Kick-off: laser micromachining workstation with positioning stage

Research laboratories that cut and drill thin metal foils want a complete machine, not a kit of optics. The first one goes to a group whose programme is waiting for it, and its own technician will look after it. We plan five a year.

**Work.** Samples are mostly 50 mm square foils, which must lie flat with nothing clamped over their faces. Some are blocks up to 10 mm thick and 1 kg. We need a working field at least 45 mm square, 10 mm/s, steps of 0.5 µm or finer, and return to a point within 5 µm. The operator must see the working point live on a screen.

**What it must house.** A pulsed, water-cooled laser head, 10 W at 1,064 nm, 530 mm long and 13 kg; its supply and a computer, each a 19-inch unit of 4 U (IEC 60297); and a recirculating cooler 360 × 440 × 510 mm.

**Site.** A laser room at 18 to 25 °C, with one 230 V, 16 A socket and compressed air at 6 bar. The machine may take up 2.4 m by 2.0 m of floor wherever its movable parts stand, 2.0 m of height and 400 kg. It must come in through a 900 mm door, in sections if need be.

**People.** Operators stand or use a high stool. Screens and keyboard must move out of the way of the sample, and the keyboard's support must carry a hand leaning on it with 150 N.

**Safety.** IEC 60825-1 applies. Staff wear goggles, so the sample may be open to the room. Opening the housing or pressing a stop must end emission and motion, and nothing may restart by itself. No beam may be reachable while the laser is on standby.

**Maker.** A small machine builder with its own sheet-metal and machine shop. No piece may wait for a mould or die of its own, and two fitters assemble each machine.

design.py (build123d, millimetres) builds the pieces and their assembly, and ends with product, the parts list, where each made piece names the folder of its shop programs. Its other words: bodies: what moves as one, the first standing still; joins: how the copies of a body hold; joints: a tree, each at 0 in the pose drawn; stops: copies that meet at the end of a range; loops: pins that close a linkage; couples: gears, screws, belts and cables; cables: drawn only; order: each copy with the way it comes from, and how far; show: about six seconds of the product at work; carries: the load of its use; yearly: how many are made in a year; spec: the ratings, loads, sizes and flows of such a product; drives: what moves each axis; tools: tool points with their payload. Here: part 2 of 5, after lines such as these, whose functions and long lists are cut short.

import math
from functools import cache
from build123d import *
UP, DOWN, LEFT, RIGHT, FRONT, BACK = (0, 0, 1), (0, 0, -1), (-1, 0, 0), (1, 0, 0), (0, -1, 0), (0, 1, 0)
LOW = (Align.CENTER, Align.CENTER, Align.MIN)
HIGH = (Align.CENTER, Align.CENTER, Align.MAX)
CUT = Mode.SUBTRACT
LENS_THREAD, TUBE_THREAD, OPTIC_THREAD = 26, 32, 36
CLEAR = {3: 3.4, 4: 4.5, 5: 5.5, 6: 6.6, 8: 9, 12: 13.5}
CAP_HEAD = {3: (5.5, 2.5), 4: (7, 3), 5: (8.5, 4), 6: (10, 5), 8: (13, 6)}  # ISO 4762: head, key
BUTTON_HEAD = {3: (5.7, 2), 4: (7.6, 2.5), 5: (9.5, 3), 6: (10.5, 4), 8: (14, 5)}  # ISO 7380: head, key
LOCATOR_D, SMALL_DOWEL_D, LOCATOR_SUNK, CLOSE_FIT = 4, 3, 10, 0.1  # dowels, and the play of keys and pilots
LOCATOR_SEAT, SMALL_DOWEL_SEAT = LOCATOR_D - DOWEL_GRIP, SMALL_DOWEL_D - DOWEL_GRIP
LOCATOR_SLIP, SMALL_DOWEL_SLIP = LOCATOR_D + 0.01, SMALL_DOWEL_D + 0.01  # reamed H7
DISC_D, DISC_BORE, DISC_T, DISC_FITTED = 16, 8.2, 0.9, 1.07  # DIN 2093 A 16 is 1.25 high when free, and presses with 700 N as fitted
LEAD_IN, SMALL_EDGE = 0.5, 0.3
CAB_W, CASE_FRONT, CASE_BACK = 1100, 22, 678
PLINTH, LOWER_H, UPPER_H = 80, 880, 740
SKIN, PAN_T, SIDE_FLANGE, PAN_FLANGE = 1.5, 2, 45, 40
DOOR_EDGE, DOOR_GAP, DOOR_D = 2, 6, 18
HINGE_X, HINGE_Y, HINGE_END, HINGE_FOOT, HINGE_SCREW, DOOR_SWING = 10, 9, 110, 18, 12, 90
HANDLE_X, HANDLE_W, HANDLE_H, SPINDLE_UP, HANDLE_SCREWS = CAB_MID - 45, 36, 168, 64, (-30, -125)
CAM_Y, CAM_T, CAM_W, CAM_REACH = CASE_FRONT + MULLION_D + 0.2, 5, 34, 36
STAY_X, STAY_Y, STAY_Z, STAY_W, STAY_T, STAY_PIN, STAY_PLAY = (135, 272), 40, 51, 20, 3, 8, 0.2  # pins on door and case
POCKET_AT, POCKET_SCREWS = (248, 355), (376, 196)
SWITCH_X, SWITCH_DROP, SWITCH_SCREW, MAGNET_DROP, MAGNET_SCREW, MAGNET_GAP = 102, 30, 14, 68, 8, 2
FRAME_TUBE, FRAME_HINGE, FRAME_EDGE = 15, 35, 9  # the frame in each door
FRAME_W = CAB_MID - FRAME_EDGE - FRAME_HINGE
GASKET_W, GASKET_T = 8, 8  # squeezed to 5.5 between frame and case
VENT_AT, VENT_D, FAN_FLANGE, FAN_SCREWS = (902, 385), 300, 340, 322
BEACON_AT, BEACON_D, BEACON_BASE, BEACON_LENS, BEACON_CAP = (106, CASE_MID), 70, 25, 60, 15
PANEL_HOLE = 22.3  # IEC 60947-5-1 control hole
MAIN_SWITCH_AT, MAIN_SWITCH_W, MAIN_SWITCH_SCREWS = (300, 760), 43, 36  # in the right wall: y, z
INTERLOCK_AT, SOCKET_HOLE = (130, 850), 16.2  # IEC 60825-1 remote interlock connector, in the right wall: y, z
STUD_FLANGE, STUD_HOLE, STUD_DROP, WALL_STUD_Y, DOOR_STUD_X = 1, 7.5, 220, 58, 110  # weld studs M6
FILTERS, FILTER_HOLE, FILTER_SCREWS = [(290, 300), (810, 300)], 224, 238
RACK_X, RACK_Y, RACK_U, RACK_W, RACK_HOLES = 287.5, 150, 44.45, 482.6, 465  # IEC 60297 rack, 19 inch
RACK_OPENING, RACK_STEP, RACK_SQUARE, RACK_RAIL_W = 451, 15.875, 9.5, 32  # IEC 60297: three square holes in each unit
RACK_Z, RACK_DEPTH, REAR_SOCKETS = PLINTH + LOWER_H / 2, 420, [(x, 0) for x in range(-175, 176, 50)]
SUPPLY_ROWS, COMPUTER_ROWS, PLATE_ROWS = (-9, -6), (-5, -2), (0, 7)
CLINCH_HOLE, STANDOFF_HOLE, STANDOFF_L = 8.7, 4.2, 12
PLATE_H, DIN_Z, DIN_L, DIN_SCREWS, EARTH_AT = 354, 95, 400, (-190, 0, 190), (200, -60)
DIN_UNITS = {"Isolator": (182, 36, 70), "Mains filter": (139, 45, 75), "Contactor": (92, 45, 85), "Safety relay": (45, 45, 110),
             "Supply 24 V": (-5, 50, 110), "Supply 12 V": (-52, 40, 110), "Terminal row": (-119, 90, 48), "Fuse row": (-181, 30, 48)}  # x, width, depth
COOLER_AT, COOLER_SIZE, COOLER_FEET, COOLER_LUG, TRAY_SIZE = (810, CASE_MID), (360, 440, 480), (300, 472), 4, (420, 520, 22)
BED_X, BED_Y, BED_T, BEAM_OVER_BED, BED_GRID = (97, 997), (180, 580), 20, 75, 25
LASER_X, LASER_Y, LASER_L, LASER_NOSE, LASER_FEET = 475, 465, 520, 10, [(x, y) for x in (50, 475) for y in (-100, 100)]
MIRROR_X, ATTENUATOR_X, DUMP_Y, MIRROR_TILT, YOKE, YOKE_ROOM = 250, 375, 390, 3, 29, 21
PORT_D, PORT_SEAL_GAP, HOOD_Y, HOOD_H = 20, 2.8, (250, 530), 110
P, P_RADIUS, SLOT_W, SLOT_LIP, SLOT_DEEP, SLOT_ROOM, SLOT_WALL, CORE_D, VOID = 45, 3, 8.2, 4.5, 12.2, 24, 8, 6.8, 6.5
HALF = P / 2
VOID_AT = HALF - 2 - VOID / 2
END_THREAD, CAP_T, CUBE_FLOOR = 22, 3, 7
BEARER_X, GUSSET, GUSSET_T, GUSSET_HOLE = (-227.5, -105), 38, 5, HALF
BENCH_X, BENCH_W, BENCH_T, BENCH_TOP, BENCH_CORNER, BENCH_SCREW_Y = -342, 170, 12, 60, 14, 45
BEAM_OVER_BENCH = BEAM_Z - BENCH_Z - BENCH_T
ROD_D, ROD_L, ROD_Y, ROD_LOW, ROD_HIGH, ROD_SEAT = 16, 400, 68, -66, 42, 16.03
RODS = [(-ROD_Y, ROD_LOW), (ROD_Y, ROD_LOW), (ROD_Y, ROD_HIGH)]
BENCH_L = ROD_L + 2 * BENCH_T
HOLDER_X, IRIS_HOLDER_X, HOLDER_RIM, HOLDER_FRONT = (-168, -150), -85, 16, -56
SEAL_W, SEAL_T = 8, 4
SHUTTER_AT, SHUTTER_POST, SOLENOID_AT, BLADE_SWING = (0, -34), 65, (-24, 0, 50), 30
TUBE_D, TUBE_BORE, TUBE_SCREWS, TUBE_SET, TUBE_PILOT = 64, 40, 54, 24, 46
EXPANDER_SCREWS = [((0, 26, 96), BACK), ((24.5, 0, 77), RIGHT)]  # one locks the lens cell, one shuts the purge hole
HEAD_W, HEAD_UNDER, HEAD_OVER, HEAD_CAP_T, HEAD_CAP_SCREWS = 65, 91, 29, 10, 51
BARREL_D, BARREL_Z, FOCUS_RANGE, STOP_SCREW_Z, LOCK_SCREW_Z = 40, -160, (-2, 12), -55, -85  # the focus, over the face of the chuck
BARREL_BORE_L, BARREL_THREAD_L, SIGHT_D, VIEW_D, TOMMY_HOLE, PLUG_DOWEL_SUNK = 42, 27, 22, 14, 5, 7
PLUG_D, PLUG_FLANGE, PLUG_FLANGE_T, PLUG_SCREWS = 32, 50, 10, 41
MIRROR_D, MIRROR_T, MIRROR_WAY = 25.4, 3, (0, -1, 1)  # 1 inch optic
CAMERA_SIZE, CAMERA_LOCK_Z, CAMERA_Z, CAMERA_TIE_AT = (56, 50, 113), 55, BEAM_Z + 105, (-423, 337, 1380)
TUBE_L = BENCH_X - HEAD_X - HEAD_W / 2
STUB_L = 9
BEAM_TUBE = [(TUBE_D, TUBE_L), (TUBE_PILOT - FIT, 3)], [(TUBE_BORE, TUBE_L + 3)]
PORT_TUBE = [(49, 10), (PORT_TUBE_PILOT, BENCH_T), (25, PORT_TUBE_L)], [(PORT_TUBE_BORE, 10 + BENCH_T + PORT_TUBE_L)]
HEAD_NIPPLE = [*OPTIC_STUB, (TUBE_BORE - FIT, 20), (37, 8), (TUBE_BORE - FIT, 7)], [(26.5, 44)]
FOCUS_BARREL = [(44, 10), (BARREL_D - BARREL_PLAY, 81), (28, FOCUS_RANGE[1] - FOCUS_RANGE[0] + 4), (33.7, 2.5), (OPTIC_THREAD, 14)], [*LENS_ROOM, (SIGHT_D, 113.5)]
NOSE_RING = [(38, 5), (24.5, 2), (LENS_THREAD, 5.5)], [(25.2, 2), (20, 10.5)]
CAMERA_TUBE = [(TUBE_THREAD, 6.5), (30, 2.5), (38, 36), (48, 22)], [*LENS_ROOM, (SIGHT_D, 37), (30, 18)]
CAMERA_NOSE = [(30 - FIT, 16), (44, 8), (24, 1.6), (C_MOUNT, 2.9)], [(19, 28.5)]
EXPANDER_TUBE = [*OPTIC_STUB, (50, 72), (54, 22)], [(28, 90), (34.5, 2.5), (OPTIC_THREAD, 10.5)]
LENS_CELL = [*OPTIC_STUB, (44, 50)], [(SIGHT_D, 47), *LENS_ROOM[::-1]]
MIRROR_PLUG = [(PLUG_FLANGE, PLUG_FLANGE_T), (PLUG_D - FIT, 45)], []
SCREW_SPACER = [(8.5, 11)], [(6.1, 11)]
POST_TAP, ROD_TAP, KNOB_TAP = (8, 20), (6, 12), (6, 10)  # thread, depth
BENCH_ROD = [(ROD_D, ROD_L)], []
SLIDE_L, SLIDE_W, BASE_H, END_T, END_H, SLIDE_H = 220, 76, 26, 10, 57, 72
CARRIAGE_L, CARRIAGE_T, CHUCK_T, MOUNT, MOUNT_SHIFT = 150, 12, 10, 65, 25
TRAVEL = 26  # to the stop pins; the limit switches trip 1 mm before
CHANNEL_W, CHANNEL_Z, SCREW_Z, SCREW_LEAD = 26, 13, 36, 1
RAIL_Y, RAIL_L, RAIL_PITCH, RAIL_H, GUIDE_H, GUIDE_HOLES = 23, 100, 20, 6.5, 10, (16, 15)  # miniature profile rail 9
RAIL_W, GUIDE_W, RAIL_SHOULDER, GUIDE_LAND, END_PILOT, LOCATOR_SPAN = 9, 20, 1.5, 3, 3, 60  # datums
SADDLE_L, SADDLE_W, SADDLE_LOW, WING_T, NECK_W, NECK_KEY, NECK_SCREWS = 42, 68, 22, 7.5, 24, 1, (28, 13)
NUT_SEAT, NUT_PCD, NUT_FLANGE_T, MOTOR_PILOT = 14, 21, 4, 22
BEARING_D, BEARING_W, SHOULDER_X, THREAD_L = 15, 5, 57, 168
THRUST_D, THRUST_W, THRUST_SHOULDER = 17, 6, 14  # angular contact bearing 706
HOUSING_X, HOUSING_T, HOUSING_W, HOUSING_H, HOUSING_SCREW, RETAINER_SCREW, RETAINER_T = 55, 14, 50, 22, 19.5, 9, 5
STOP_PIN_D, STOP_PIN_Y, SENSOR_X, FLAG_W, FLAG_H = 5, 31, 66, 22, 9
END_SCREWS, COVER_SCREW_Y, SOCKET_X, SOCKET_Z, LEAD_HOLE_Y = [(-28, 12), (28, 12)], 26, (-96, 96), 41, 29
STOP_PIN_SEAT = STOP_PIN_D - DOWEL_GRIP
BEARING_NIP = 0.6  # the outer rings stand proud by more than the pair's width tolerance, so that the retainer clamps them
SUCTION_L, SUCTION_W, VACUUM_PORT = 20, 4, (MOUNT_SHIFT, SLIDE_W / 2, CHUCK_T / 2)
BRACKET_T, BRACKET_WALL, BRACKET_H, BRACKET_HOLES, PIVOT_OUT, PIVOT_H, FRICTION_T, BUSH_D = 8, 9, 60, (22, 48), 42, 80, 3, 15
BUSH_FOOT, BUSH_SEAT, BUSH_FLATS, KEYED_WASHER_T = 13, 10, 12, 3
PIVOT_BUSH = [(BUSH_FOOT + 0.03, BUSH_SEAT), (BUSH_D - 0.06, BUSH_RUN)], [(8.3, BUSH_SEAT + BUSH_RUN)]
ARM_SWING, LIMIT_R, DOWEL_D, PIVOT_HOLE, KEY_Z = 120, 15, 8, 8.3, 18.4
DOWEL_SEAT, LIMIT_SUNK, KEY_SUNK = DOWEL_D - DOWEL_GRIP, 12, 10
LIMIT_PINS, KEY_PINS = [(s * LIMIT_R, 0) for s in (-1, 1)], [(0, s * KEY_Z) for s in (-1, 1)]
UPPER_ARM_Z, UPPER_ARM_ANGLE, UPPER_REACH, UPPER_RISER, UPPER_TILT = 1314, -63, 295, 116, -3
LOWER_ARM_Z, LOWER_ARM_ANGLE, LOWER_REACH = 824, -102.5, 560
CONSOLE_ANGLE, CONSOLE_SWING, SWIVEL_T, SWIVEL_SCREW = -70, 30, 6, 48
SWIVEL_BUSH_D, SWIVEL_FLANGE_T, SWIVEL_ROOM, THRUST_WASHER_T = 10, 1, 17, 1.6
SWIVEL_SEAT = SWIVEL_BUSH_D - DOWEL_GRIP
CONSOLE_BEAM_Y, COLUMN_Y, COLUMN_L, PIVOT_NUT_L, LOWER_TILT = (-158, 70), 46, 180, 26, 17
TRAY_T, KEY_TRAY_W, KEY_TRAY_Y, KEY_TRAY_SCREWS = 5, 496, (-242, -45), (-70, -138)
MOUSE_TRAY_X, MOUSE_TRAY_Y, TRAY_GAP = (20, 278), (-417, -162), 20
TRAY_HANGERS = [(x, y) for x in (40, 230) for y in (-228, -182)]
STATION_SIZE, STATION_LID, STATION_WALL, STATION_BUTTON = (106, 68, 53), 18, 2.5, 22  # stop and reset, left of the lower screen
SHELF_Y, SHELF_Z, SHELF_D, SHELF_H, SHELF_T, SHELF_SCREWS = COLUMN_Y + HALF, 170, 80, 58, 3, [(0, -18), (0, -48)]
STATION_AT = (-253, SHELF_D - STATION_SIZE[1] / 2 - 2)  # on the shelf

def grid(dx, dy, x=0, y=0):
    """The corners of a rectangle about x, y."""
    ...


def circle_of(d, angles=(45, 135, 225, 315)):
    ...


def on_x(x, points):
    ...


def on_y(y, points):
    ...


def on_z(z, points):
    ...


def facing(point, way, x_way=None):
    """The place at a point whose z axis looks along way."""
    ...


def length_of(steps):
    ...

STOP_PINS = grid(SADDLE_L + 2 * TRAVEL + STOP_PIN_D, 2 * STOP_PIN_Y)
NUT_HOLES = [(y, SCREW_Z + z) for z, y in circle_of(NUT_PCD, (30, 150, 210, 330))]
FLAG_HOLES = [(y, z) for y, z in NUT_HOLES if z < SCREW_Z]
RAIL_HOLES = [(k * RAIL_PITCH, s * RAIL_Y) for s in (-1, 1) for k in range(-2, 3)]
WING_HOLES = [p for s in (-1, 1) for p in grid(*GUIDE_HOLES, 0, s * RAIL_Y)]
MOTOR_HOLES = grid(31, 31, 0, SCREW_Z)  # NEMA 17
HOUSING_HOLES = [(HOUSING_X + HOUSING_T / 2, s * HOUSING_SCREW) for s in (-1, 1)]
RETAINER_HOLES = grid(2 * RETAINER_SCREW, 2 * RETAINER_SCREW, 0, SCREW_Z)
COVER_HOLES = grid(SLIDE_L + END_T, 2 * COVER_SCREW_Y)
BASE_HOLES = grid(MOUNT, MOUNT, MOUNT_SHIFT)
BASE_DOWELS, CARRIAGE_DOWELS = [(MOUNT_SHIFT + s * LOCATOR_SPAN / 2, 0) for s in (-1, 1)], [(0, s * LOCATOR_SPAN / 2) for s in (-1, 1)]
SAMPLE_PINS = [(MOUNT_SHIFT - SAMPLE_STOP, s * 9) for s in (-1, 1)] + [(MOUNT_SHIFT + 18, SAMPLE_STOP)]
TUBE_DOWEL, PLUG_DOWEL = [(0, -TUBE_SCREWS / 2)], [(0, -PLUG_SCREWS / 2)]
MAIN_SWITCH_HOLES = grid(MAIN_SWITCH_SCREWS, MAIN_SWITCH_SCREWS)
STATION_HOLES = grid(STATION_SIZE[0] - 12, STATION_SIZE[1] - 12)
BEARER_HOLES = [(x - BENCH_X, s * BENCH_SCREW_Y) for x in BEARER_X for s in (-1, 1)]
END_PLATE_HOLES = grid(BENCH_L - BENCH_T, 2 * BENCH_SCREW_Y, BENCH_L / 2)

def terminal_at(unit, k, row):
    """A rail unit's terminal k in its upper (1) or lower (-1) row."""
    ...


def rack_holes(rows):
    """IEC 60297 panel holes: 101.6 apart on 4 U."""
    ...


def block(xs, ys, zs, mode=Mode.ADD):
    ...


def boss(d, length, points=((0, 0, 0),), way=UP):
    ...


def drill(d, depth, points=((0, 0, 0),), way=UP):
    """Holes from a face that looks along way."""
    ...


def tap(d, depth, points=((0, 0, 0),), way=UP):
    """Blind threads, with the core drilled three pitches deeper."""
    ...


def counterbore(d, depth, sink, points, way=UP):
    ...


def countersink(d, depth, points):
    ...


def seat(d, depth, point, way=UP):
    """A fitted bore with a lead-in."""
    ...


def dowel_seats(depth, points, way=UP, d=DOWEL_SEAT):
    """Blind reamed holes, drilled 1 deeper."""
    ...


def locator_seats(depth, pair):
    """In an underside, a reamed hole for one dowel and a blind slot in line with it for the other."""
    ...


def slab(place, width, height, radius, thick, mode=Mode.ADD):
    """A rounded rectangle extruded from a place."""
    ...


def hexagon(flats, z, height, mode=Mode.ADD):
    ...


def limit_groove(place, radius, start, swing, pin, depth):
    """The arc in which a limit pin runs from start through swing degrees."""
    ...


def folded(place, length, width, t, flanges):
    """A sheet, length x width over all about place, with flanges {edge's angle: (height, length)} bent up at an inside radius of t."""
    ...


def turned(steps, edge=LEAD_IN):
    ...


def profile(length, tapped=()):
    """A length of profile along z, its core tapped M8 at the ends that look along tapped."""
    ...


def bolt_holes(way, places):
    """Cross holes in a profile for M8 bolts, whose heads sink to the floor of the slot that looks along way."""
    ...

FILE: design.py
# Slide. Its pieces share the origin in the middle of the base's underside


def make_slide_base():
    with BuildPart() as base:
        Box(SLIDE_L, SLIDE_W, BASE_H, align=LOW)
        with Locations((0, 0, BASE_H)):  # both rails lie against this shoulder
            Box(RAIL_L, 2 * RAIL_Y - RAIL_W, RAIL_SHOULDER, align=LOW)
        block((-SLIDE_L / 2, SLIDE_L / 2), (-CHANNEL_W / 2, CHANNEL_W / 2), (CHANNEL_Z, BASE_H + RAIL_SHOULDER), CUT)
        locator_seats(CHANNEL_Z, BASE_DOWELS)
        tap(3, 7, on_z(BASE_H, RAIL_HOLES))
        tap(4, 10, on_z(BASE_H, HOUSING_HOLES))
        tap(3, 7, [(s * SENSOR_X, 0, CHANNEL_Z) for s in (-1, 1)])
        counterbore(4, BASE_H, 9, on_z(BASE_H, BASE_HOLES))
        for point in on_z(BASE_H, STOP_PINS):
            seat(STOP_PIN_SEAT, BASE_H, point)
        for s in (-1, 1):
            tap(4, 12, on_x(s * SLIDE_L / 2, END_SCREWS), (s, 0, 0))
    return base.part


def end_plate(side):
    with BuildSketch(Plane.YZ.offset(side * SLIDE_L / 2)) as outline:
        Rectangle(SLIDE_W - 2 * SKIN - 0.6, END_H, align=(Align.CENTER, Align.MIN))
        fillet(outline.vertices().group_by(Axis.Y)[-1], 2)
    extrude(outline.sketch, side * END_T)
    with Locations((side * (SLIDE_L - END_PILOT) / 2, 0, CHANNEL_Z)):  # a pilot between the channel's walls, on its floor
        Box(END_PILOT, CHANNEL_W - CLOSE_FIT, END_PILOT, align=LOW)
    counterbore(4, END_T, 4.2, on_x(side * (SLIDE_L / 2 + END_T), END_SCREWS), (side, 0, 0))
    tap(3, 6, on_z(END_H, [p for p in COVER_HOLES if p[0] * side > 0]))


def make_motor_plate():
    with BuildPart() as plate:
        end_plate(1)
        seat(MOTOR_PILOT, END_T, (SLIDE_L / 2 + END_T, 0, SCREW_Z), RIGHT)  # NEMA 17 pilot
        drill(4, END_T, [(SLIDE_L / 2, LEAD_HOLE_Y, SOCKET_Z)], LEFT)  # the motor's lead
        counterbore(3, END_T, 3.5, on_x(SLIDE_L / 2, MOTOR_HOLES), LEFT)
    return plate.part


def make_idler_plate():
    with BuildPart() as plate:
        end_plate(-1)
        seat(BEARING_D, 8, (-SLIDE_L / 2, 0, SCREW_Z), RIGHT)  # the floating bearing
    return plate.part


def make_bearing_housing():
    face, tongue = HOUSING_X + HOUSING_T - BEARING_NIP, (CHANNEL_W - CLOSE_FIT) / 2
    with BuildPart() as housing:
        block((HOUSING_X, face), (-HOUSING_W / 2, HOUSING_W / 2), (BASE_H, BASE_H + HOUSING_H))
        block((HOUSING_X, face), (-tongue, tongue), (BASE_H - END_PILOT, BASE_H))  # in the channel
        seat(THRUST_D, 2 * THRUST_W - BEARING_NIP, (face, 0, SCREW_Z), RIGHT)
        drill(THRUST_SHOULDER, HOUSING_T, [(face, 0, SCREW_Z)], RIGHT)
        drill(3, HOUSING_T, on_x(face, RETAINER_HOLES), RIGHT)
        drill(CLEAR[4], HOUSING_H, on_z(BASE_H + HOUSING_H, HOUSING_HOLES))
    return housing.part


def make_bearing_retainer():
    face = HOUSING_X + HOUSING_T
    with BuildPart() as retainer:
        slab(facing((face, 0, SCREW_Z), RIGHT), CHANNEL_W - 1, CHANNEL_W - 1, 3, RETAINER_T)
        drill(THRUST_SHOULDER, RETAINER_T, [(face, 0, SCREW_Z)], LEFT)
        drill(CLEAR[3], RETAINER_T, on_x(face, RETAINER_HOLES), LEFT)
    return retainer.part


def make_screw_spacer():
    with BuildPart() as spacer:
        turned(SCREW_SPACER, SMALL_EDGE)
    return spacer.part


def make_saddle():
    wing, top, ends = BASE_H + GUIDE_H, SLIDE_H - CARRIAGE_T + NECK_KEY, (-SADDLE_L / 2, SADDLE_L / 2)
    with BuildPart() as saddle:
        block(ends, (-(NECK_W - CLOSE_FIT) / 2, (NECK_W - CLOSE_FIT) / 2), (SADDLE_LOW, top))
        block(ends, (0, RAIL_Y - GUIDE_W / 2), (wing - GUIDE_LAND, wing))  # lies against the side of one guide block
        block(ends, (-SADDLE_W / 2, SADDLE_W / 2), (wing, wing + WING_T))
        drill(CLEAR[3], WING_T, on_z(wing, WING_HOLES), DOWN)
        tap(4, 8, on_z(top, grid(*NECK_SCREWS)))
        seat(NUT_SEAT, SADDLE_L, (SADDLE_L / 2, 0, SCREW_Z), RIGHT)
        tap(3, 7, on_x(SADDLE_L / 2, NUT_HOLES), RIGHT)
        tap(3, 7, on_x(-SADDLE_L / 2, FLAG_HOLES), LEFT)
    return saddle.part


def make_limit_flag():  # the steel that the switch at the idler's end senses; the other senses the nut's flange
    with BuildPart() as flag:
        slab(facing((-SADDLE_L / 2, 0, FLAG_HOLES[0][1]), LEFT), FLAG_W, FLAG_H, 1, NUT_FLANGE_T)
        drill(CLEAR[3], NUT_FLANGE_T, on_x(-SADDLE_L / 2, FLAG_HOLES), RIGHT)
    return flag.part


def make_slide_cover():
    top, length = END_H + SKIN, SLIDE_L + 2 * END_T
    skirt = (top - BASE_H - 0.4, length)
    with BuildPart() as cover:
        folded(facing((0, 0, top), DOWN), length, SLIDE_W, SKIN, {90: skirt, 270: skirt})
        slab(Pos(0, 0, END_H), SADDLE_L + 2 * TRAVEL + 3, NECK_W + 3, 2, SKIN, CUT)  # always under the carriage
        drill(CLEAR[3], SKIN, on_z(top, COVER_HOLES))
        drill(SOCKET_HOLE, SKIN, [(x, -SLIDE_W / 2, SOCKET_Z) for x in SOCKET_X], FRONT)
    return cover.part


def make_carriage():
    under = SLIDE_H - CARRIAGE_T
    with BuildPart() as carriage:
        slab(Pos(0, 0, under), CARRIAGE_L, SLIDE_W, 2, CARRIAGE_T)
        block((-CARRIAGE_L / 2, CARRIAGE_L / 2), (-NECK_W / 2, NECK_W / 2), (under, under + NECK_KEY), CUT)  # keyway for the saddle
        counterbore(4, CARRIAGE_T, 5.5, on_z(SLIDE_H, grid(*NECK_SCREWS)))
        drill(4, CARRIAGE_T, on_z(SLIDE_H, grid(MOUNT, MOUNT)))
        for point in on_z(SLIDE_H, CARRIAGE_DOWELS):  # they set what it carries square to the keyway
            seat(LOCATOR_SEAT, CARRIAGE_T, point)
    return carriage.part


def make_vacuum_chuck():
    with BuildPart() as chuck:
        slab(Pos(), CARRIAGE_L, SLIDE_W, 2, CHUCK_T)
        counterbore(4, CHUCK_T, 4.5, on_z(CHUCK_T, grid(MOUNT, MOUNT)))
        with BuildSketch(Plane.XY.offset(CHUCK_T)):  # suction cross under the beam
            with Locations((MOUNT_SHIFT, 0)):
                SlotOverall(SUCTION_L, SUCTION_W)
                SlotOverall(SUCTION_L, SUCTION_W, rotation=90)
        extrude(amount=-0.5, mode=CUT)
        drill(2, CHUCK_T / 2, [(MOUNT_SHIFT, 0, CHUCK_T)])
        drill(4.2, SLIDE_W / 2 + 3, [VACUUM_PORT], BACK)
        drill(5, 6, [VACUUM_PORT], BACK)
        locator_seats(CHUCK_T, CARRIAGE_DOWELS)
        for point in on_z(CHUCK_T, SAMPLE_PINS):  # three pins place the sample
            seat(SMALL_DOWEL_SEAT, CHUCK_T, point)
    return chuck.part


# Rod bench. Upright plates have their origin on the beam, in their left face


def make_bench_base():
    with BuildPart() as base:
        slab(Pos(BENCH_L / 2, 0), BENCH_L, BENCH_W, 2, BENCH_T)
        counterbore(6, BENCH_T, 7, on_z(BENCH_T, BEARER_HOLES))
        counterbore(6, BENCH_T, 7, on_z(0, END_PLATE_HOLES + [(SHUTTER_AT[0] - BENCH_X, SHUTTER_AT[1])]), DOWN)
    return base.part


def make_bench_end():
    with BuildPart() as plate:
        with BuildSketch(Plane.YZ) as outline:
            with Locations((0, -BEAM_OVER_BENCH)):
                Rectangle(BENCH_W, BEAM_OVER_BENCH + BENCH_TOP, align=(Align.CENTER, Align.MIN))
            fillet(outline.vertices().group_by(Axis.Y)[-1], BENCH_CORNER)
        extrude(amount=BENCH_T)
        seat(TUBE_PILOT, BENCH_T, (0, 0, 0), LEFT)
        drill(CLEAR[4], BENCH_T, on_x(0, circle_of(TUBE_SCREWS)), LEFT)
        seat(LOCATOR_SLIP, BENCH_T, *on_x(0, TUBE_DOWEL), LEFT)
        drill(CLEAR[6], BENCH_T, on_x(0, RODS), LEFT)
        tap(6, 13, [(BENCH_T / 2, s * BENCH_SCREW_Y, -BEAM_OVER_BENCH) for s in (-1, 1)], DOWN)
    return plate.part


def rod_holder(upper_corners, rods):
    wide, foot = ROD_Y + HOLDER_RIM, ROD_LOW - HOLDER_RIM
    with BuildSketch(Plane.YZ) as outline:
        Polygon((-wide, ROD_LOW + 2 * HOLDER_RIM), (-wide, foot), (wide, foot), *upper_corners, align=None)
        fillet(outline.vertices(), 8)
    extrude(outline.sketch, BENCH_T)
    drill(OPTIC_THREAD, BENCH_T, way=LEFT)
    for y, z in rods:
        side = math.copysign(1, y)
        seat(ROD_SEAT, BENCH_T, (0, y, z), LEFT)
        drill(5, HOLDER_RIM, [(BENCH_T / 2, side * wide, z)], (0, side, 0))  # set screw


def make_lens_holder():
    top = ROD_HIGH + HOLDER_RIM
    with BuildPart() as holder:
        rod_holder([(ROD_Y + HOLDER_RIM, top), (HOLDER_FRONT, top), (HOLDER_FRONT, ROD_LOW + 2 * HOLDER_RIM)], RODS)
    return holder.part


def make_iris_holder():
    step, half = ROD_LOW + 2 * HOLDER_RIM, 28
    with BuildPart() as holder:
        rod_holder([(ROD_Y + HOLDER_RIM, step), (half, step), (half, half), (-half, half), (-half, step)], RODS[:2])
    return holder.part


def make_bench_rod():
    with BuildPart() as rod:
        turned(BENCH_ROD)
        tap(*ROD_TAP, way=DOWN)
        tap(*ROD_TAP, [(0, 0, ROD_L)])
    return rod.part


def make_end_seal():
    with BuildPart() as seal:
        with BuildSketch(Plane.YZ):
            with Locations((0, -BEAM_OVER_BENCH)):
                RectangleRounded(BENCH_W + 2 * SEAL_T, 2 * (BEAM_OVER_BENCH + BENCH_TOP + SEAL_T), BENCH_CORNER + SEAL_T)
                RectangleRounded(BENCH_W, 2 * (BEAM_OVER_BENCH + BENCH_TOP), BENCH_CORNER, mode=CUT)
                Rectangle(2 * BENCH_W, 2 * BENCH_W, align=(Align.CENTER, Align.MAX), mode=CUT)
        extrude(amount=SEAL_W)
    return seal.part


def make_base_seal():
    with BuildPart() as seal:
        Box(ROD_L - 1, SEAL_W, SEAL_T, align=LOW)
    return seal.part


def make_expander_tube():
    with BuildPart() as tube:
        turned(EXPANDER_TUBE)
        for point, way in EXPANDER_SCREWS:
            drill(4, 14, [Vector(point) + Vector(way)], way)
    return tube.part


def make_lens_cell():
    with BuildPart() as cell:
        turned(LENS_CELL)
    return cell.part


def make_beam_tube():
    with BuildPart() as tube:
        turned(BEAM_TUBE)
        tap(4, 10, on_z(TUBE_L, circle_of(TUBE_SCREWS)))
        for z, way in ((0, DOWN), (TUBE_L, UP)):  # dowels stand the head square to the bench
            dowel_seats(LOCATOR_SUNK, on_z(z, TUBE_DOWEL), way, LOCATOR_SEAT)
            with Locations(facing((*TUBE_DOWEL[0], z), way) * Pos(0, 0, -LOCATOR_SUNK - 1)):  # the drill's point
                Cone(0, 1.9, 1.1, align=HIGH, mode=CUT)
        for way in (LEFT, RIGHT):
            drill(5, TUBE_D / 2, [(way[0] * TUBE_D / 2, 0, TUBE_SET)], way)  # set screws that clamp the head
    return tube.part


def make_port_tube():  # shuts in the beam from the cabinet's port to the shutter
    with BuildPart() as tube:
        turned(PORT_TUBE)
        chamfer(tube.faces().filter_by(Plane.XY).sort_by(Axis.Z)[-2].outer_wire().edges(), LEAD_IN)  # on the pilot
    return tube.part


# Head. The origin of block and cap is where the beam meets the mirror


def make_head_nipple():
    with BuildPart() as nipple:
        turned(HEAD_NIPPLE)
        drill(TOMMY_HOLE, TUBE_BORE, [(TUBE_BORE / 2, 0, STUB_L + 10)], RIGHT)
    return nipple.part


def make_head_block():
    half = HEAD_W / 2
    with BuildPart() as head:
        block((-half, half), (-half, half), (-HEAD_UNDER, HEAD_OVER))
        seat(BARREL_D, BARREL_BORE_L, (0, 0, -HEAD_UNDER), DOWN)
        tap(OPTIC_THREAD, BARREL_THREAD_L, [(0, 0, BARREL_BORE_L - HEAD_UNDER)], DOWN)
        drill(SIGHT_D, HEAD_OVER + HEAD_UNDER, [(0, 0, HEAD_OVER)])
        seat(PLUG_D, HEAD_W, (-half, 0, 0), LEFT)
        tap(OPTIC_THREAD, STUB_L + 1, [(half, 0, 0)], RIGHT)
        tap(3, 7, on_x(-half, circle_of(PLUG_SCREWS)), LEFT)
        dowel_seats(PLUG_DOWEL_SUNK, on_x(-half, PLUG_DOWEL), LEFT, SMALL_DOWEL_SEAT)  # the mirror goes in one way only
        dowel_seats(7, on_x(half, TUBE_DOWEL), RIGHT, LOCATOR_SLIP)
        tap(4, 8, on_z(HEAD_OVER, grid(HEAD_CAP_SCREWS, HEAD_CAP_SCREWS)))
        drill(4, half, [(0, -half, STOP_SCREW_Z), (0, -half, LOCK_SCREW_Z)], FRONT)
    return head.part


def make_head_cap():
    top = HEAD_OVER + HEAD_CAP_T
    with BuildPart() as cap:
        slab(Pos(0, 0, HEAD_OVER), HEAD_W, HEAD_W, 2, HEAD_CAP_T)
        drill(TUBE_THREAD, HEAD_CAP_T, [(0, 0, top)])
        counterbore(4, HEAD_CAP_T, 4.5, on_z(top, grid(HEAD_CAP_SCREWS, HEAD_CAP_SCREWS)))
    return cap.part


def make_mirror_plug():
    centre = (0, 0, PLUG_FLANGE_T + HEAD_W / 2)
    with BuildPart() as plug:
        turned(MIRROR_PLUG)
        with Locations(facing(centre, MIRROR_WAY)):  # the 45 degree seat
            Box(PLUG_FLANGE, PLUG_FLANGE, PLUG_D, align=LOW, mode=CUT)
        drill(MIRROR_D + 0.1, MIRROR_T, [centre], MIRROR_WAY)
        drill(VIEW_D, PLUG_D, [(0, PLUG_D / 2, centre[2])], BACK)  # the camera's view
        drill(CLEAR[3], PLUG_FLANGE_T, on_z(0, circle_of(PLUG_SCREWS)), DOWN)
        drill(SMALL_DOWEL_SLIP, PLUG_FLANGE_T, on_z(0, PLUG_DOWEL), DOWN)
        tap(*KNOB_TAP, way=DOWN)
    return plug.part


def make_focus_barrel():
    with BuildPart() as barrel:
        turned(FOCUS_BARREL)
    return barrel.part


def make_nose_ring():
    with BuildPart() as ring:
        turned(NOSE_RING)
    return ring.part


def make_camera_tube():
    with BuildPart() as tube:
        turned(CAMERA_TUBE)
        for way in (RIGHT, FRONT):
            drill(4, 24, [(24 * way[0], 24 * way[1], CAMERA_LOCK_Z)], way)  # lock screws
    return tube.part


def make_camera_nose():
    with BuildPart() as nose:
        turned(CAMERA_NOSE)
    return nose.part


# Arms and console


def make_swivel_bracket():
    with BuildPart() as bracket:
        with BuildSketch() as outline:
            with Locations((0, PIVOT_OUT)):
                Rectangle(P, PIVOT_OUT + HALF, align=(Align.CENTER, Align.MAX))
            fillet(outline.vertices().group_by(Axis.Y)[0], 15)
        extrude(amount=BRACKET_T)
        block((-HALF, HALF), (PIVOT_OUT - BRACKET_WALL, PIVOT_OUT), (0, BRACKET_H))
        seat(BUSH_D, BRACKET_T, (0, 0, 0), DOWN)
        for middle in (90, 270):
            limit_groove(facing((0, 0, 0), DOWN), LIMIT_R, middle - ARM_SWING / 2, ARM_SWING, DOWEL_D, 5.5)
        drill(CLEAR[6], BRACKET_WALL, [(0, PIVOT_OUT, z) for z in BRACKET_HOLES], BACK)
    return bracket.part


def make_pivot_block():
    with BuildPart() as pivot:
        Box(P, P, PIVOT_H)
        counterbore(8, P, SLOT_DEEP, [(-HALF, 0, 0)], LEFT)
        for way in (UP, DOWN):
            seat(BUSH_FOOT, BUSH_SEAT, (0, 0, way[2] * PIVOT_H / 2), way)
            tap(8, 19.5, [(0, 0, way[2] * (PIVOT_H / 2 - BUSH_SEAT))], way)
            dowel_seats(LIMIT_SUNK, on_z(way[2] * PIVOT_H / 2, LIMIT_PINS), way)  # the swing's stops
        dowel_seats(KEY_SUNK, on_x(HALF, KEY_PINS), RIGHT)  # dowels in the arm's slots keep it from twisting
    return pivot.part


def make_friction_pad():
    with BuildPart() as pad:
        slab(Pos(), P, P, P_RADIUS, FRICTION_T)
        drill(BUSH_D + 0.5, FRICTION_T, way=DOWN)
        drill(DOWEL_D + 0.5, FRICTION_T, on_z(0, LIMIT_PINS), DOWN)
    return pad.part


def make_pivot_bush():
    with BuildPart() as bush:
        turned(PIVOT_BUSH, SMALL_EDGE)
        with Locations(*[(0, s * (BUSH_FLATS + BUSH_D) / 2, length_of(PIVOT_BUSH)) for s in (-1, 1)]):
            Box(BUSH_D, BUSH_D, KEYED_WASHER_T, align=HIGH, mode=CUT)
    return bush.part


def make_keyed_washer():  # it turns with the arm, so that swinging neither slackens nor tightens lever and screw
    with BuildPart() as washer:
        boss(28, KEYED_WASHER_T)
        with BuildSketch():
            Circle(BUSH_D / 2 + 0.1)
            Rectangle(2 * BUSH_D, BUSH_FLATS + 0.1, mode=Mode.INTERSECT)
        extrude(amount=KEYED_WASHER_T, mode=CUT)
    return washer.part


def make_upper_arm():
    with BuildPart() as bar:
        profile(UPPER_REACH, (DOWN,))
        bolt_holes(FRONT, [UPPER_REACH - HALF])
    return bar.part


def make_screen_riser():
    with BuildPart() as bar:
        profile(UPPER_RISER, (DOWN,))
    return bar.part


def make_lower_arm():
    with BuildPart() as bar:
        profile(LOWER_REACH, (DOWN,))
        drill(SWIVEL_SEAT, P, [(0, HALF, LOWER_REACH - HALF)], BACK)  # for the swivel's two bushes
        for way in (FRONT, BACK):
            drill(SWIVEL_ROOM, SLOT_LIP, [(0, way[1] * HALF, LOWER_REACH - HALF)], way)
    return bar.part


def make_swivel_plate():
    with BuildPart() as plate:
        slab(Pos(-19, 0), P + 38, P, P_RADIUS, SWIVEL_T)
        drill(PIVOT_HOLE, SWIVEL_T, [(0, 0, SWIVEL_T)])
        countersink(6, SWIVEL_T, [(-SWIVEL_SCREW, 0, SWIVEL_T)])
        for middle in (90, 270):
            limit_groove(Pos(0, 0, SWIVEL_T), LIMIT_R, middle + CONSOLE_ANGLE - LOWER_ARM_ANGLE - CONSOLE_SWING, 2 * CONSOLE_SWING, DOWEL_D, 4)
    return plate.part


def make_console_beam():
    start, end = CONSOLE_BEAM_Y
    with BuildPart() as bar:
        profile(end - start)
        bolt_holes(FRONT, [COLUMN_Y - start])
        drill(PIVOT_HOLE, P, [(0, -HALF, -start)], FRONT)
        drill(DOWEL_SEAT, P, [(0, -HALF, r - start) for r, _ in LIMIT_PINS], FRONT)  # the swivel's stops
    return bar.part


def make_pivot_head():
    with BuildPart() as bar:
        profile(PIVOT_NUT_L)
        drill(8, PIVOT_NUT_L, way=DOWN)
    return bar.part


def make_console_column():
    with BuildPart() as bar:
        profile(COLUMN_L, (DOWN,))
    return bar.part


def make_station_shelf():  # on the back of the column
    left = STATION_AT[0] - STATION_SIZE[0] / 2 - 2
    with BuildPart() as shelf:
        folded(facing(((left + HALF) / 2, SHELF_D / 2, 0), DOWN), HALF - left, SHELF_D, SHELF_T, {90: (SHELF_H, HALF - left)})
        with BuildSketch():
            Polygon((HALF, SHELF_D / 4), (HALF, SHELF_D), (left / 2, SHELF_D), align=None)
        extrude(amount=-SHELF_T, mode=CUT)
        drill(CLEAR[6], SHELF_T, on_y(0, SHELF_SCREWS), FRONT)
        drill(CLEAR[4], SHELF_T, [(STATION_AT[0] + x, STATION_AT[1] + y, 0) for x, y in STATION_HOLES])
        drill(20, SHELF_T, on_z(0, [STATION_AT]))
    return shelf.part


def make_keyboard_tray():
    with BuildPart() as tray:
        slab(Pos(0, sum(KEY_TRAY_Y) / 2), KEY_TRAY_W, KEY_TRAY_Y[1] - KEY_TRAY_Y[0], 5, TRAY_T)
        countersink(5, TRAY_T, on_z(TRAY_T, TRAY_HANGERS + [(0, y) for y in KEY_TRAY_SCREWS]))
    return tray.part


def make_mouse_tray():
    with BuildPart() as tray:
        slab(Pos(sum(MOUSE_TRAY_X) / 2, sum(MOUSE_TRAY_Y) / 2), MOUSE_TRAY_X[1] - MOUSE_TRAY_X[0], MOUSE_TRAY_Y[1] - MOUSE_TRAY_Y[0], 5, TRAY_T)
        drill(5, TRAY_T, on_z(TRAY_T, TRAY_HANGERS))
    return tray.part


# Standard parts


def shank(d, length):
    tip = min(0.12 * d, 0.6)
    Cylinder(d / 2, length - tip, align=HIGH)
    with Locations((0, 0, -length)):
        Cone(d / 2 - tip, d / 2, tip, align=LOW)


def make_cap_screw(d, length):
    head, key = CAP_HEAD[d]
    with BuildPart() as screw:
        boss(head, d)
        chamfer(screw.edges().sort_by(Axis.Z)[-1], d / 12)
        shank(d, length)
        hexagon(key, d, -0.55 * d, CUT)
    return screw.part


def make_button_screw(d, length):
    head, key = BUTTON_HEAD[d]
    with BuildPart() as screw:
        boss(head, 0.55 * d)
        fillet(screw.edges().sort_by(Axis.Z)[-1], 0.45 * d)
        shank(d, length)
        hexagon(key, 0.55 * d, -0.35 * d, CUT)
    return screw.part


def make_flat_screw(d, length):
    with BuildPart() as screw:
        Cone(d / 2, 1.12 * d, 0.62 * d, align=HIGH)
        shank(d, length)
        hexagon(BUTTON_HEAD[d][1], 0, -0.44 * d, CUT)
    return screw.part


def make_set_screw(d, length):
    with BuildPart() as screw:
        shank(d, length)
        hexagon(d / 2, 0, -0.6 * d, CUT)
    return screw.part


def make_tapping_screw():
    with BuildPart() as screw:
        boss(8, 3.4)
        fillet(screw.edges().sort_by(Axis.Z)[-1], 1.5)
        boss(4.2, 6, way=DOWN)
        with Locations((0, 0, -9.5)):
            Cone(0.4, 2.1, 3.5, align=LOW)
        block((-2, 2), (-0.5, 0.5), (1.6, 4), CUT)
        block((-0.5, 0.5), (-2, 2), (1.6, 4), CUT)
    return screw.part


def make_thumb_screw(d, length, head, height):
    with BuildPart() as screw:
        boss(head, height)
        chamfer(screw.edges().filter_by(GeomType.CIRCLE), LEAD_IN)
        drill(head / 14, height, on_z(height, circle_of(head, range(10, 360, 20))))
        shank(d, length)
    return screw.part


def make_nut(d, flats, height):
    with BuildPart() as nut:
        hexagon(flats, 0, height)
        drill(d, height, way=DOWN)
    return nut.part


def make_ring(outside, bore, height):
    with BuildPart() as ring:
        boss(outside, height)
        if bore:
            drill(bore, height, way=DOWN)
    return ring.part


def make_bearing_outer_ring(d, width):
    with BuildPart() as ring:
        turned(([(d, width)], [(d - 2.4, 0.4), (9, width - 0.8), (d - 2.4, 0.4)]), 0.15)
    return ring.part


def make_disc_spring():  # squeezed as it is fitted
    with BuildPart() as disc:
        with BuildSketch(Plane.XZ):
            Polygon((DISC_BORE / 2, 0), (DISC_D / 2, DISC_FITTED - DISC_T), (DISC_D / 2, DISC_FITTED), (DISC_BORE / 2, DISC_T), align=None)
        revolve(axis=Axis.Z)
    return disc.part


def make_swivel_bush():
    with BuildPart() as bush:
        boss(15, SWIVEL_FLANGE_T)
        boss(SWIVEL_BUSH_D, 8.5, way=DOWN)
        drill(8.05, 9.5, [(0, 0, SWIVEL_FLANGE_T)])
    return bush.part

def make_shoulder_screw():  # DIN 923 M6
    shoulder = STAY_T + 0.15
    with BuildPart() as screw:
        boss(13, 3.1, [(0, 0, shoulder)])
        boss(STAY_PIN, shoulder)
        shank(6, 9)
        block((-7, 7), (-0.8, 0.8), (shoulder + 1.5, shoulder + 4), CUT)
    return screw.part


def make_cage_nut():
    with BuildPart() as nut:
        Box(12, 12, 6, align=LOW)
        with Locations(*[(0, s * (RACK_SQUARE - 0.46) / 2, 0) for s in (-1, 1)]):  # sprung tabs, without their hooks
            Box(8, 0.5, PAN_T, align=HIGH)
        drill(6, 6, way=DOWN)
    return nut.part


def make_pin(d, length, bore=0):
    with BuildPart() as pin:
        turned(([(d, length)], [(bore, length)] if bore else []), 0.3)
    return pin.part


def make_clinch_nut():
    with BuildPart() as nut:
        boss(11, 4)
        boss(CLINCH_HOLE, 0.9, way=DOWN)
        drill(6, 5, [(0, 0, 4)])
    return nut.part


def make_slot_nut(d):
    side = [(3.9, 1.2), (3.9, 0), (6.75, 0), (6.75, -4), (4.35, -6.4)]
    with BuildPart() as nut:
        with BuildSketch(Plane.YZ.offset(-8)):
            Polygon(*side[::-1], *[(-y, z) for y, z in side], align=None)
        extrude(amount=22)
        with Locations((11.6, 0, -5.95)):
            Sphere(1.75)
        drill(d, 8, [(0, 0, 1.2)])
    return nut.part


def make_corner_cube():
    with BuildPart() as cube:
        Box(P, P, P)
        fillet(cube.edges(), 2)
        for way in (UP, LEFT, FRONT):
            drill(CLEAR[8], P, [HALF * Vector(way)], way)
            drill(24, P - CUBE_FLOOR, [HALF * Vector(way)], way)
    return cube.part


def make_end_cap():
    with BuildPart() as cap:
        slab(Pos(), P, P, P_RADIUS, CAP_T)
        chamfer(cap.edges().group_by(Axis.Z)[-1], 0.8)
        with Locations(*on_z(0, grid(2 * VOID_AT, 2 * VOID_AT))):
            Box(VOID, VOID, 8, align=HIGH)
    return cap.part


def make_gusset():
    with BuildPart() as gusset:
        with BuildSketch(Plane.XZ):
            Polygon((0, 0), (GUSSET, 0), (GUSSET, GUSSET_T), (GUSSET_T, GUSSET), (0, GUSSET), align=None)
        extrude(amount=20, both=True)
        block((GUSSET_T, GUSSET), (-16, 16), (GUSSET_T, GUSSET), CUT)
        drill(CLEAR[6], GUSSET_T, [(GUSSET_HOLE, 0, 0)], DOWN)
        drill(CLEAR[6], GUSSET_T, [(0, 0, GUSSET_HOLE)], LEFT)
    return gusset.part


def make_foot(d, stud, base, height):
    with BuildPart() as foot:
        boss(base, 5)
        with Locations((0, 0, 5)):
            Cone(base / 2, 1.2 * d, height - 13, align=LOW)
        boss(d, height + stud)
        hexagon(1.25 * d, height, -5)
    return foot.part


def make_clamp_lever():
    with BuildPart() as lever:
        with BuildSketch(Plane.XZ):
            Polygon((0, 16), (63, 27), (63, 35), (0, 27), align=None)
        extrude(amount=5, both=True)
        fillet(lever.edges(), 2.5)
        boss(18, 22, [(0, 0, 7)])
        boss(13.5, 7)
        shank(8, 40)
    return lever.part


def make_grommet(hole, wall):
    with BuildPart() as grommet:
        boss(hole, wall)
        boss(hole + 3, 3, [(0, 0, -3), (0, 0, wall)])
        drill(hole - 8, wall + 6, [(0, 0, wall + 3)])
    return grommet.part


def make_cable_clip():
    with BuildPart() as clip:
        slab(facing((-2, 0, 6), RIGHT), 32, 11, 4, 4)
        slab(facing((-2, 0, 6), RIGHT), 30, 9, 3, 4, CUT)
        slab(Pos(), 22, 22, 2, 2)
    return clip.part


def make_hood_pillar():
    with BuildPart() as pillar:
        boss(12, HOOD_H)
        shank(6, 10)
        drill(6, 14, [(0, 0, HOOD_H)])
    return pillar.part


def make_cable_tie():
    with BuildPart() as tie:
        Cylinder(4, 3.6)
        block((3, 8), (-3, 3), (-1.8, 1.8))
        Cylinder(3, 3.6, mode=CUT)
    return tie.part


def make_weld_stud():
    with BuildPart() as stud:
        boss(12, STUD_FLANGE)
        boss(6, 12)
    return stud.part


def make_air_plug():  # coupling plug DN 7.2
    with BuildPart() as plug:
        turned(([(10, 6), (12, 3), (9.5, 3), (12, 8), (16, 20)], [(7.2, 40)]), SMALL_EDGE)
    return plug.part


def make_mains_plug():  # CEE 7/7
    with BuildPart() as plug:
        turned(([(37, 18), (32, 27), (16, 25)], []), 2)
        boss(4.8, 19, [(s * 9.5, 0, 0) for s in (-1, 1)], DOWN)
    return plug.part


def make_gland():
    with BuildPart() as gland:
        boss(22, 24)
        fillet(gland.edges().sort_by(Axis.Z)[-1], 4)
        hexagon(24, 0, 5)
        hexagon(24, 10, 8)
        boss(20, 10, way=DOWN)
        drill(10.2, 34, [(0, 0, 24)])
    return gland.part


# Bought fittings of the cabinet


def make_hinge_block():
    frame = CASE_FRONT - HINGE_Y
    with BuildPart() as leaf:
        Cylinder(5, 24)
        block((0, HINGE_FOOT + 5), (-5, 5), (-12, 12))
        block((HINGE_FOOT - 5, HINGE_FOOT + 5), (0, frame), (-20, 20))
        drill(5.1, 24, [(0, 0, 12)])
        drill(5, 11, [(HINGE_FOOT, frame, s * HINGE_SCREW) for s in (-1, 1)], BACK)
    return leaf.part


def make_hinge_leaf():
    skin = SKIN - HINGE_Y
    with BuildPart() as leaf:
        block((-4, 14), (skin, skin + 2), (-24, 24))
        for s in (-1, 1):
            boss(10, 11.9, [(0, 0, s * 12.1)], (0, 0, s))
            block((-4, 4), (skin, 0), (s * 12.1, s * 24))
        Cylinder(2.5, 30)
    return leaf.part


def make_handle_dish():
    with BuildPart() as dish:
        slab(Pos(0, -SPINDLE_UP), HANDLE_W, HANDLE_H, 13, 18)
        fillet(dish.edges().group_by(Axis.Z)[-1], 4)
        block((-HANDLE_W, HANDLE_W), (-72, 30), (7, 18), CUT)
        boss(22, 16, way=DOWN)
        drill(12.1, 23, [(0, 0, 7)])
        limit_groove(Pos(0, 0, 7), 10, 180, 90, 3, 3)
        drill(5, 7, [(0, y, 0) for y in HANDLE_SCREWS], DOWN)
        drill(18, 1, [(0, -120, 18)])
        block((-1, 1), (-125, -115), (13, 18), CUT)  # keyhole
    return dish.part


def make_handle_lever():
    with BuildPart() as lever:
        slab(Pos(0, -25, 7.1), 32, 86, 15, 13)
        fillet(lever.edges().group_by(Axis.Z)[-1], 5)
        boss(12, CAM_Y + 7.1, [(0, 0, 7.1)], DOWN)
        boss(16, 2, [(0, 0, -16.1)], DOWN)
        boss(3, 2.6, [(0, -10, 7.1)], DOWN)
        block((-4, 4), (-4, 4), (-CAM_Y - CAM_T + 0.2, -CAM_Y))
        drill(6, 14, [(0, 0, -CAM_Y - CAM_T)], DOWN)
    return lever.part


def make_door_gasket(height):
    tall = height - 2 * FRAME_EDGE
    with BuildPart() as gasket:
        slab(Pos(), FRAME_W, tall, 12, GASKET_T)
        slab(Pos(), FRAME_W - 2 * GASKET_W, tall - 2 * GASKET_W, 4, GASKET_T, CUT)
    return gasket.part


def make_door_switch():
    with BuildPart() as switch:
        slab(facing((0, 0, -20), BACK), 44, 60, 4, 20)
        drill(4, 10, [(s * SWITCH_SCREW, 0, 0) for s in (-1, 1)], FRONT)
    return switch.part


def make_door_magnet():
    with BuildPart() as magnet:
        slab(facing((0, 0, 0), BACK), 36, 20, 3, CASE_FRONT + PAN_T - SKIN - MAGNET_GAP)
        drill(4, 10, [(s * MAGNET_SCREW, 0, 0) for s in (-1, 1)], FRONT)
    return magnet.part


def make_door_buffer():
    with BuildPart() as buffer:
        Box(16, 22, CASE_FRONT - DOOR_D, align=LOW)  # the rims of both doors close on it
        Box(DOOR_GAP - 2, 22, CASE_FRONT - 2, align=LOW)
    return buffer.part


def make_document_pocket():  # inside the door
    width, height = POCKET_SCREWS
    with BuildPart() as pocket:
        slab(Pos(), width + 14, height + 14, 5, 12)
        block((7 - width / 2, width / 2 - 7), (-height, height / 2), (0, 10.5), CUT)
        drill(4, 10, on_z(0, grid(width, height)), DOWN)
    return pocket.part


def make_pad(length, width, thick, radius):
    with BuildPart() as pad:
        slab(Pos(), length, width, radius, thick)
    return pad.part


def make_warning_sign(side):
    with BuildPart() as sign:
        with BuildSketch() as triangle:
            RegularPolygon(side / math.sqrt(3), 3, rotation=90)
            fillet(triangle.vertices(), side / 25)
        extrude(amount=0.5)
    return sign.part


def make_beacon_base():
    with BuildPart() as base:
        turned(([(62, BEACON_BASE - 8), (66, 8)], []), 1)
        boss(22, 12, way=DOWN)
        boss(20, 40, [(0, 0, BEACON_BASE)])  # the lamp
    return base.part


def make_beacon_lens():
    rib = [(66, BEACON_LENS / 6 - 1), (65, 1)]
    with BuildPart() as lens:
        turned((rib * 6, [(60, BEACON_LENS)]), 0.3)
    return lens.part


def make_beacon_cap():
    with BuildPart() as cap:
        boss(BEACON_D, BEACON_CAP)
        fillet(cap.edges().sort_by(Axis.Z)[-1], 3)
    return cap.part


def make_stop_button():
    with BuildPart() as button:
        boss(38, 14, [(0, 0, 18)])
        fillet(button.edges().sort_by(Axis.Z)[-1], 6)
        boss(29, 18)
        boss(22, 14, way=DOWN)
        block((-7, 7), (-7, 7), (-40, -14))
    return button.part


def make_reset_button():
    with BuildPart() as button:
        boss(29, 9)
        boss(22, 25, [(0, 0, -14)])
        block((-7, 7), (-7, 7), (-40, -14))
    return button.part


def station_shell(height):
    """Half of the station's case, with its closed face on z = 0 and a pillar in each corner."""
    length, width, _ = STATION_SIZE
    slab(Pos(), length, width, 6, height)
    slab(Pos(0, 0, STATION_WALL), length - 2 * STATION_WALL, width - 2 * STATION_WALL, 3, height, CUT)
    boss(10, height, on_z(0, STATION_HOLES))


def make_station_base():
    height = STATION_SIZE[2] - STATION_LID
    with BuildPart() as base:
        station_shell(height)
        drill(4, height, on_z(height, STATION_HOLES))
        boss(18, 20, way=DOWN)  # cable gland
        drill(6.2, 20 + STATION_WALL, [(0, 0, STATION_WALL)])
    return base.part


def make_station_lid():
    with BuildPart() as lid:
        station_shell(STATION_LID)
        drill(CLEAR[4], STATION_LID, on_z(0, STATION_HOLES), DOWN)
        drill(PANEL_HOLE, STATION_WALL, [(s * STATION_BUTTON, 0, 0) for s in (-1, 1)], DOWN)
    return lid.part


def make_main_switch():
    with BuildPart() as switch:
        slab(Pos(), MAIN_SWITCH_W, MAIN_SWITCH_W, 2, 60)
        boss(6, 15, way=DOWN)
        drill(4, 10, on_z(0, MAIN_SWITCH_HOLES), DOWN)
    return switch.part


def make_switch_handle():
    with BuildPart() as handle:
        slab(Pos(), 48, 48, 3, 5)
        boss(29, 16)
        slab(Pos(0, 0, 5), 10, 40, 4, 20)
        drill(6.1, 14, way=DOWN)
        drill(CLEAR[4], 5, on_z(5, MAIN_SWITCH_HOLES))
        drill(6, 10, [(5, 14, 20)], RIGHT)  # for a padlock
    return handle.part


def make_fan_ring():
    with BuildPart() as ring:
        boss(VENT_D + 4, 130, way=DOWN)
        boss(FAN_FLANGE, 6, way=DOWN)
        drill(VENT_D, 130)
        drill(4, 6, on_z(0, circle_of(FAN_SCREWS)))
        with Locations((0, 0, -130)):  # struts and motor
            Box(VENT_D + 2, 10, 4, align=LOW)
            Box(10, VENT_D + 2, 4, align=LOW)
            Cylinder(45, 26, align=LOW)
        drill(12.1, 20, [(0, 0, -104)])
        with BuildSketch(Plane.XY.offset(-50), Plane.XY.offset(-129)):  # finger guards
            for r in range(VENT_D // 2 - 10, 20, -12):
                Circle(r)
                Circle(r - 2, mode=CUT)
            Circle(20)
            Rectangle(VENT_D + 2, 4)
            Rectangle(4, VENT_D + 2)
        extrude(amount=2)
    return ring.part


def make_fan_rotor():
    with BuildPart() as rotor:
        boss(92, 38, [(0, 0, -103)])
        boss(12, 21, [(0, 0, -124)])
        with Locations(*[Rot(0, 0, a) * Pos(92, 0, -84) * Rot(-25, 0, 0) for a in range(0, 360, 72)]):  # it blows upward
            Box(102, 56, 1.5)
    return rotor.part


def make_air_filter():
    with BuildPart() as grille:
        slab(Pos(), 256, 256, 6, 3)
        slab(Pos(), 226, 226, 6, 14)
        with Locations(*[(0, y, 0) for y in range(-96, 97, 16)]):
            Box(200, 8, 14, align=LOW, mode=CUT)
        drill(CLEAR[4], 3, on_z(3, grid(FILTER_SCREWS, FILTER_SCREWS)))
    return grille.part


def rack_unit():
    """A 4 U case behind its 19 inch panel."""
    block((-RACK_W / 2, RACK_W / 2), (-3, 0), (-88, 88))
    block((-219, 219), (0, RACK_DEPTH), (-86, 86))
    drill(CLEAR[6], 3, on_y(0, rack_holes(SUPPLY_ROWS)), BACK)
    boss(20, 8, on_y(RACK_DEPTH, REAR_SOCKETS), BACK)
    for x in (-205, 205):
        block((x - 4, x + 4), (-38, -3), (-55, 55))
        block((x - 4, x + 4), (-30, -3), (-47, 47), CUT)


def make_laser_supply():
    with BuildPart() as supply:
        rack_unit()
        boss(25, RACK_Z + sum(SUPPLY_ROWS) / 2 * RACK_U - 86 - PLINTH - PAN_T, on_z(-86, grid(380, 340, 0, 220)), DOWN)
        block((-35, 35), (-9, -3), (10, 60))  # power meter
        boss(22, 16, on_y(-3, [(0, -30), (-130, -50)]), FRONT)  # power knob, key switch
        boss(18, 6, on_y(-3, [(-150, 40), (-150, 0), (-110, 0), (140, -50)]), FRONT)  # start, off, on, shutter
        boss(8, 3, [(120, -3, z) for z in range(-10, 70, 16)], FRONT)  # interlock lamps
    return supply.part


def make_computer():
    with BuildPart() as computer:
        rack_unit()
        boss(25, 4 * RACK_U - 172, on_z(-86, grid(380, 340, 0, 220)), DOWN)
        block((30, 180), (-5, -3), (20, 62))
        boss(14, 4, [(160, -3, -40)], FRONT)
        with Locations(*[(-90, -3, z) for z in range(-60, 61, 15)]):
            Box(170, 4, 6, mode=CUT)
    return computer.part


def make_cooler():
    width, depth, height = COOLER_SIZE
    with BuildPart() as cooler:
        slab(Pos(0, 0, 30), width, depth, 12, height)
        for x, y in grid(*COOLER_FEET):  # rubber mounts on lugs
            slab(Pos(x, y - math.copysign(30, y)), 44, 88, 6, COOLER_LUG)
            boss(40, 30, [(x, y - math.copysign(50, y), 0)])
        drill(STUD_HOLE, COOLER_LUG, on_z(0, grid(*COOLER_FEET)), DOWN)
        with Locations(*[(0, s * depth / 2, z) for s in (-1, 1) for z in range(90, 330, 30)]):
            Box(280, 8, 14, mode=CUT)
        block((-60, 60), (-depth / 2 - 4, 0), (410, 460))  # controller
        boss(60, 18, [(90, -120, height + 30)])  # tank cap
        boss(16, 25, [(x, 170, height + 30) for x in (60, 100)])  # water out and in
    return cooler.part


def make_din_rail():  # EN 60715, 35 x 7.5
    with BuildPart() as rail:
        ends = (-DIN_L / 2 - 10, DIN_L / 2 + 10)
        block(ends, (-7.5, 0), (-13.5, 13.5))
        block(ends, (-7.5, -6.5), (-17.5, 17.5))
        block(ends, (-7.5, -1), (-12.5, 12.5), CUT)
        drill(CLEAR[4], 1, [(x, 0, 0) for x in DIN_SCREWS], BACK)
    return rail.part


def make_din_unit(name):
    _, width, depth = DIN_UNITS[name]
    sides = (-width / 2, width / 2)
    with BuildPart() as unit:
        block(sides, (15 - depth, -4), (-45, 45))
        block(sides, (-depth, -4), (-23, 23))
        block(sides, (-7.5, -6.5), (-17.5, 17.5), CUT)
        block(sides, (-7.5, 0), (-16, 16), CUT)
        drill(5, 5, [terminal_at(name, k, row) for k in range(width // 10) for row in (-1, 1)], FRONT)
    return unit.part


def make_laser_head():
    side = [(72, 12), (85, 45), (85, 70), (72, 150)]
    with BuildPart() as laser:
        with BuildSketch(Plane.YZ) as section:
            Polygon(*side, *[(-y, z) for y, z in side[::-1]], align=None)
            fillet(section.vertices(), 6)
        extrude(amount=LASER_L)
        for x in {x for x, _ in LASER_FEET}:
            slab(Pos(x, 0), 30, 216, 5, 12)
        drill(CLEAR[6], 12, on_z(12, LASER_FEET))
        boss(30, LASER_NOSE, [(0, 0, BEAM_OVER_BED)], LEFT)
        drill(8, LASER_NOSE, [(-LASER_NOSE, 0, BEAM_OVER_BED)], LEFT)
        boss(8, 4, [(0, 0, 135)], LEFT)  # emission lamp
        boss(28, 15, [(LASER_L, -35, 60)], RIGHT)  # umbilical
        boss(16, 15, [(LASER_L, y, 60) for y in (15, 45)], RIGHT)  # water in and out
    return laser.part


def make_attenuator():
    with BuildPart() as unit:
        slab(Pos(), 70, 70, 4, 8)
        block((-15, 15), (-15, 15), (8, 50))
        with Locations((0, 0, BEAM_OVER_BED)):
            Box(36, 50, 50)
        boss(44, 12, [(18, 0, BEAM_OVER_BED)], RIGHT)  # ring of the half-wave plate
        drill(12, 48, [(30, 0, BEAM_OVER_BED)], RIGHT)
        drill(10, 25, [(0, -25, BEAM_OVER_BED)], FRONT)
        drill(CLEAR[6], 8, [(s * BED_GRID, s * BED_GRID, 8) for s in (-1, 1)])
    return unit.part


def make_beam_dump():
    with BuildPart() as dump:
        slab(Pos(), 70, 24, 4, 8)
        block((-6, 6), (-5, 5), (8, BEAM_OVER_BED))
        boss(28, 44, [(0, 22, BEAM_OVER_BED)], FRONT)
        boss(42, 2, [(0, y, BEAM_OVER_BED) for y in (-18, -12, -6, 8, 14, 20)], FRONT)
        drill(12, 30, [(0, 22, BEAM_OVER_BED)], BACK)
        drill(CLEAR[6], 8, [(s * BED_GRID, 0, 8) for s in (-1, 1)])
    return dump.part


def make_mirror_mount():  # the origin lies in the mirror's face, which looks along x
    with BuildPart() as mount:
        slab(Pos(12, 0, -BEAM_OVER_BED), 64, 30, 8, 8)
        drill(CLEAR[6], 8, [(BED_GRID * math.sqrt(2), 0, 8 - BEAM_OVER_BED)])
        boss(24, BEAM_OVER_BED - YOKE, [(0, 0, -YOKE)], DOWN)
        boss(44, 14, [(0, 0, -YOKE)], DOWN)
        boss(6, 36, [(0, 14, -YOKE - 7)], LEFT)  # fine screw with its knob
        boss(14, 10, [(-36, 14, -YOKE - 7)], LEFT)
        drill(8.1, 12, [(0, 0, -YOKE)])
        limit_groove(Pos(0, 0, -YOKE), LIMIT_R, -90 - MIRROR_TILT, 2 * MIRROR_TILT, 3, 3)
    return mount.part


def make_mirror_yoke():
    with BuildPart() as yoke:
        block((-8, 8), (-YOKE, YOKE), (-YOKE, 8))
        block((-8, 8), (-YOKE_ROOM, YOKE_ROOM), (-YOKE_ROOM - 1, 8), CUT)
        boss(8, 11, [(0, 0, -YOKE)], DOWN)
        boss(3, 2.5, [(0, -LIMIT_R, -YOKE)], DOWN)
        drill(5.1, 2 * YOKE, [(0, YOKE, 0)], BACK)
        boss(6, 14, [(-8, 4 - YOKE, -LIMIT_R)], LEFT)  # fine screw with its knob
        boss(14, 10, [(-22, 4 - YOKE, -LIMIT_R)], LEFT)
        limit_groove(facing((0, YOKE_ROOM, 0), FRONT), LIMIT_R, -90 - MIRROR_TILT, 2 * MIRROR_TILT, 3, 3)
    return yoke.part


def make_mirror_cell():
    with BuildPart() as cell:
        slab(facing((-5, 0, 0), RIGHT), 2 * YOKE_ROOM, 40, 2, 9)
        drill(MIRROR_D, 4, [(4, 0, 0)], RIGHT)
        boss(5, 2 * YOKE, [(0, -YOKE, 0)], BACK)
        boss(3, 2.5, [(0, YOKE_ROOM, -LIMIT_R)], BACK)
    return cell.part


# Bought parts of the slides but for motor and plugs


def guide_bar(length, play):
    wide, waist = RAIL_W / 2 + play, 3.7 + play
    side = [(wide, -play), (wide, 2.9), (waist, 3.8), (waist, 4.4), (wide, 5.2), (wide, RAIL_H + play)]
    with BuildSketch(Plane.YZ) as section:
        Polygon(*side, *[(-y, z) for y, z in side[::-1]], align=None)
    extrude(section.sketch, length / 2, both=True, mode=CUT if play else Mode.ADD)
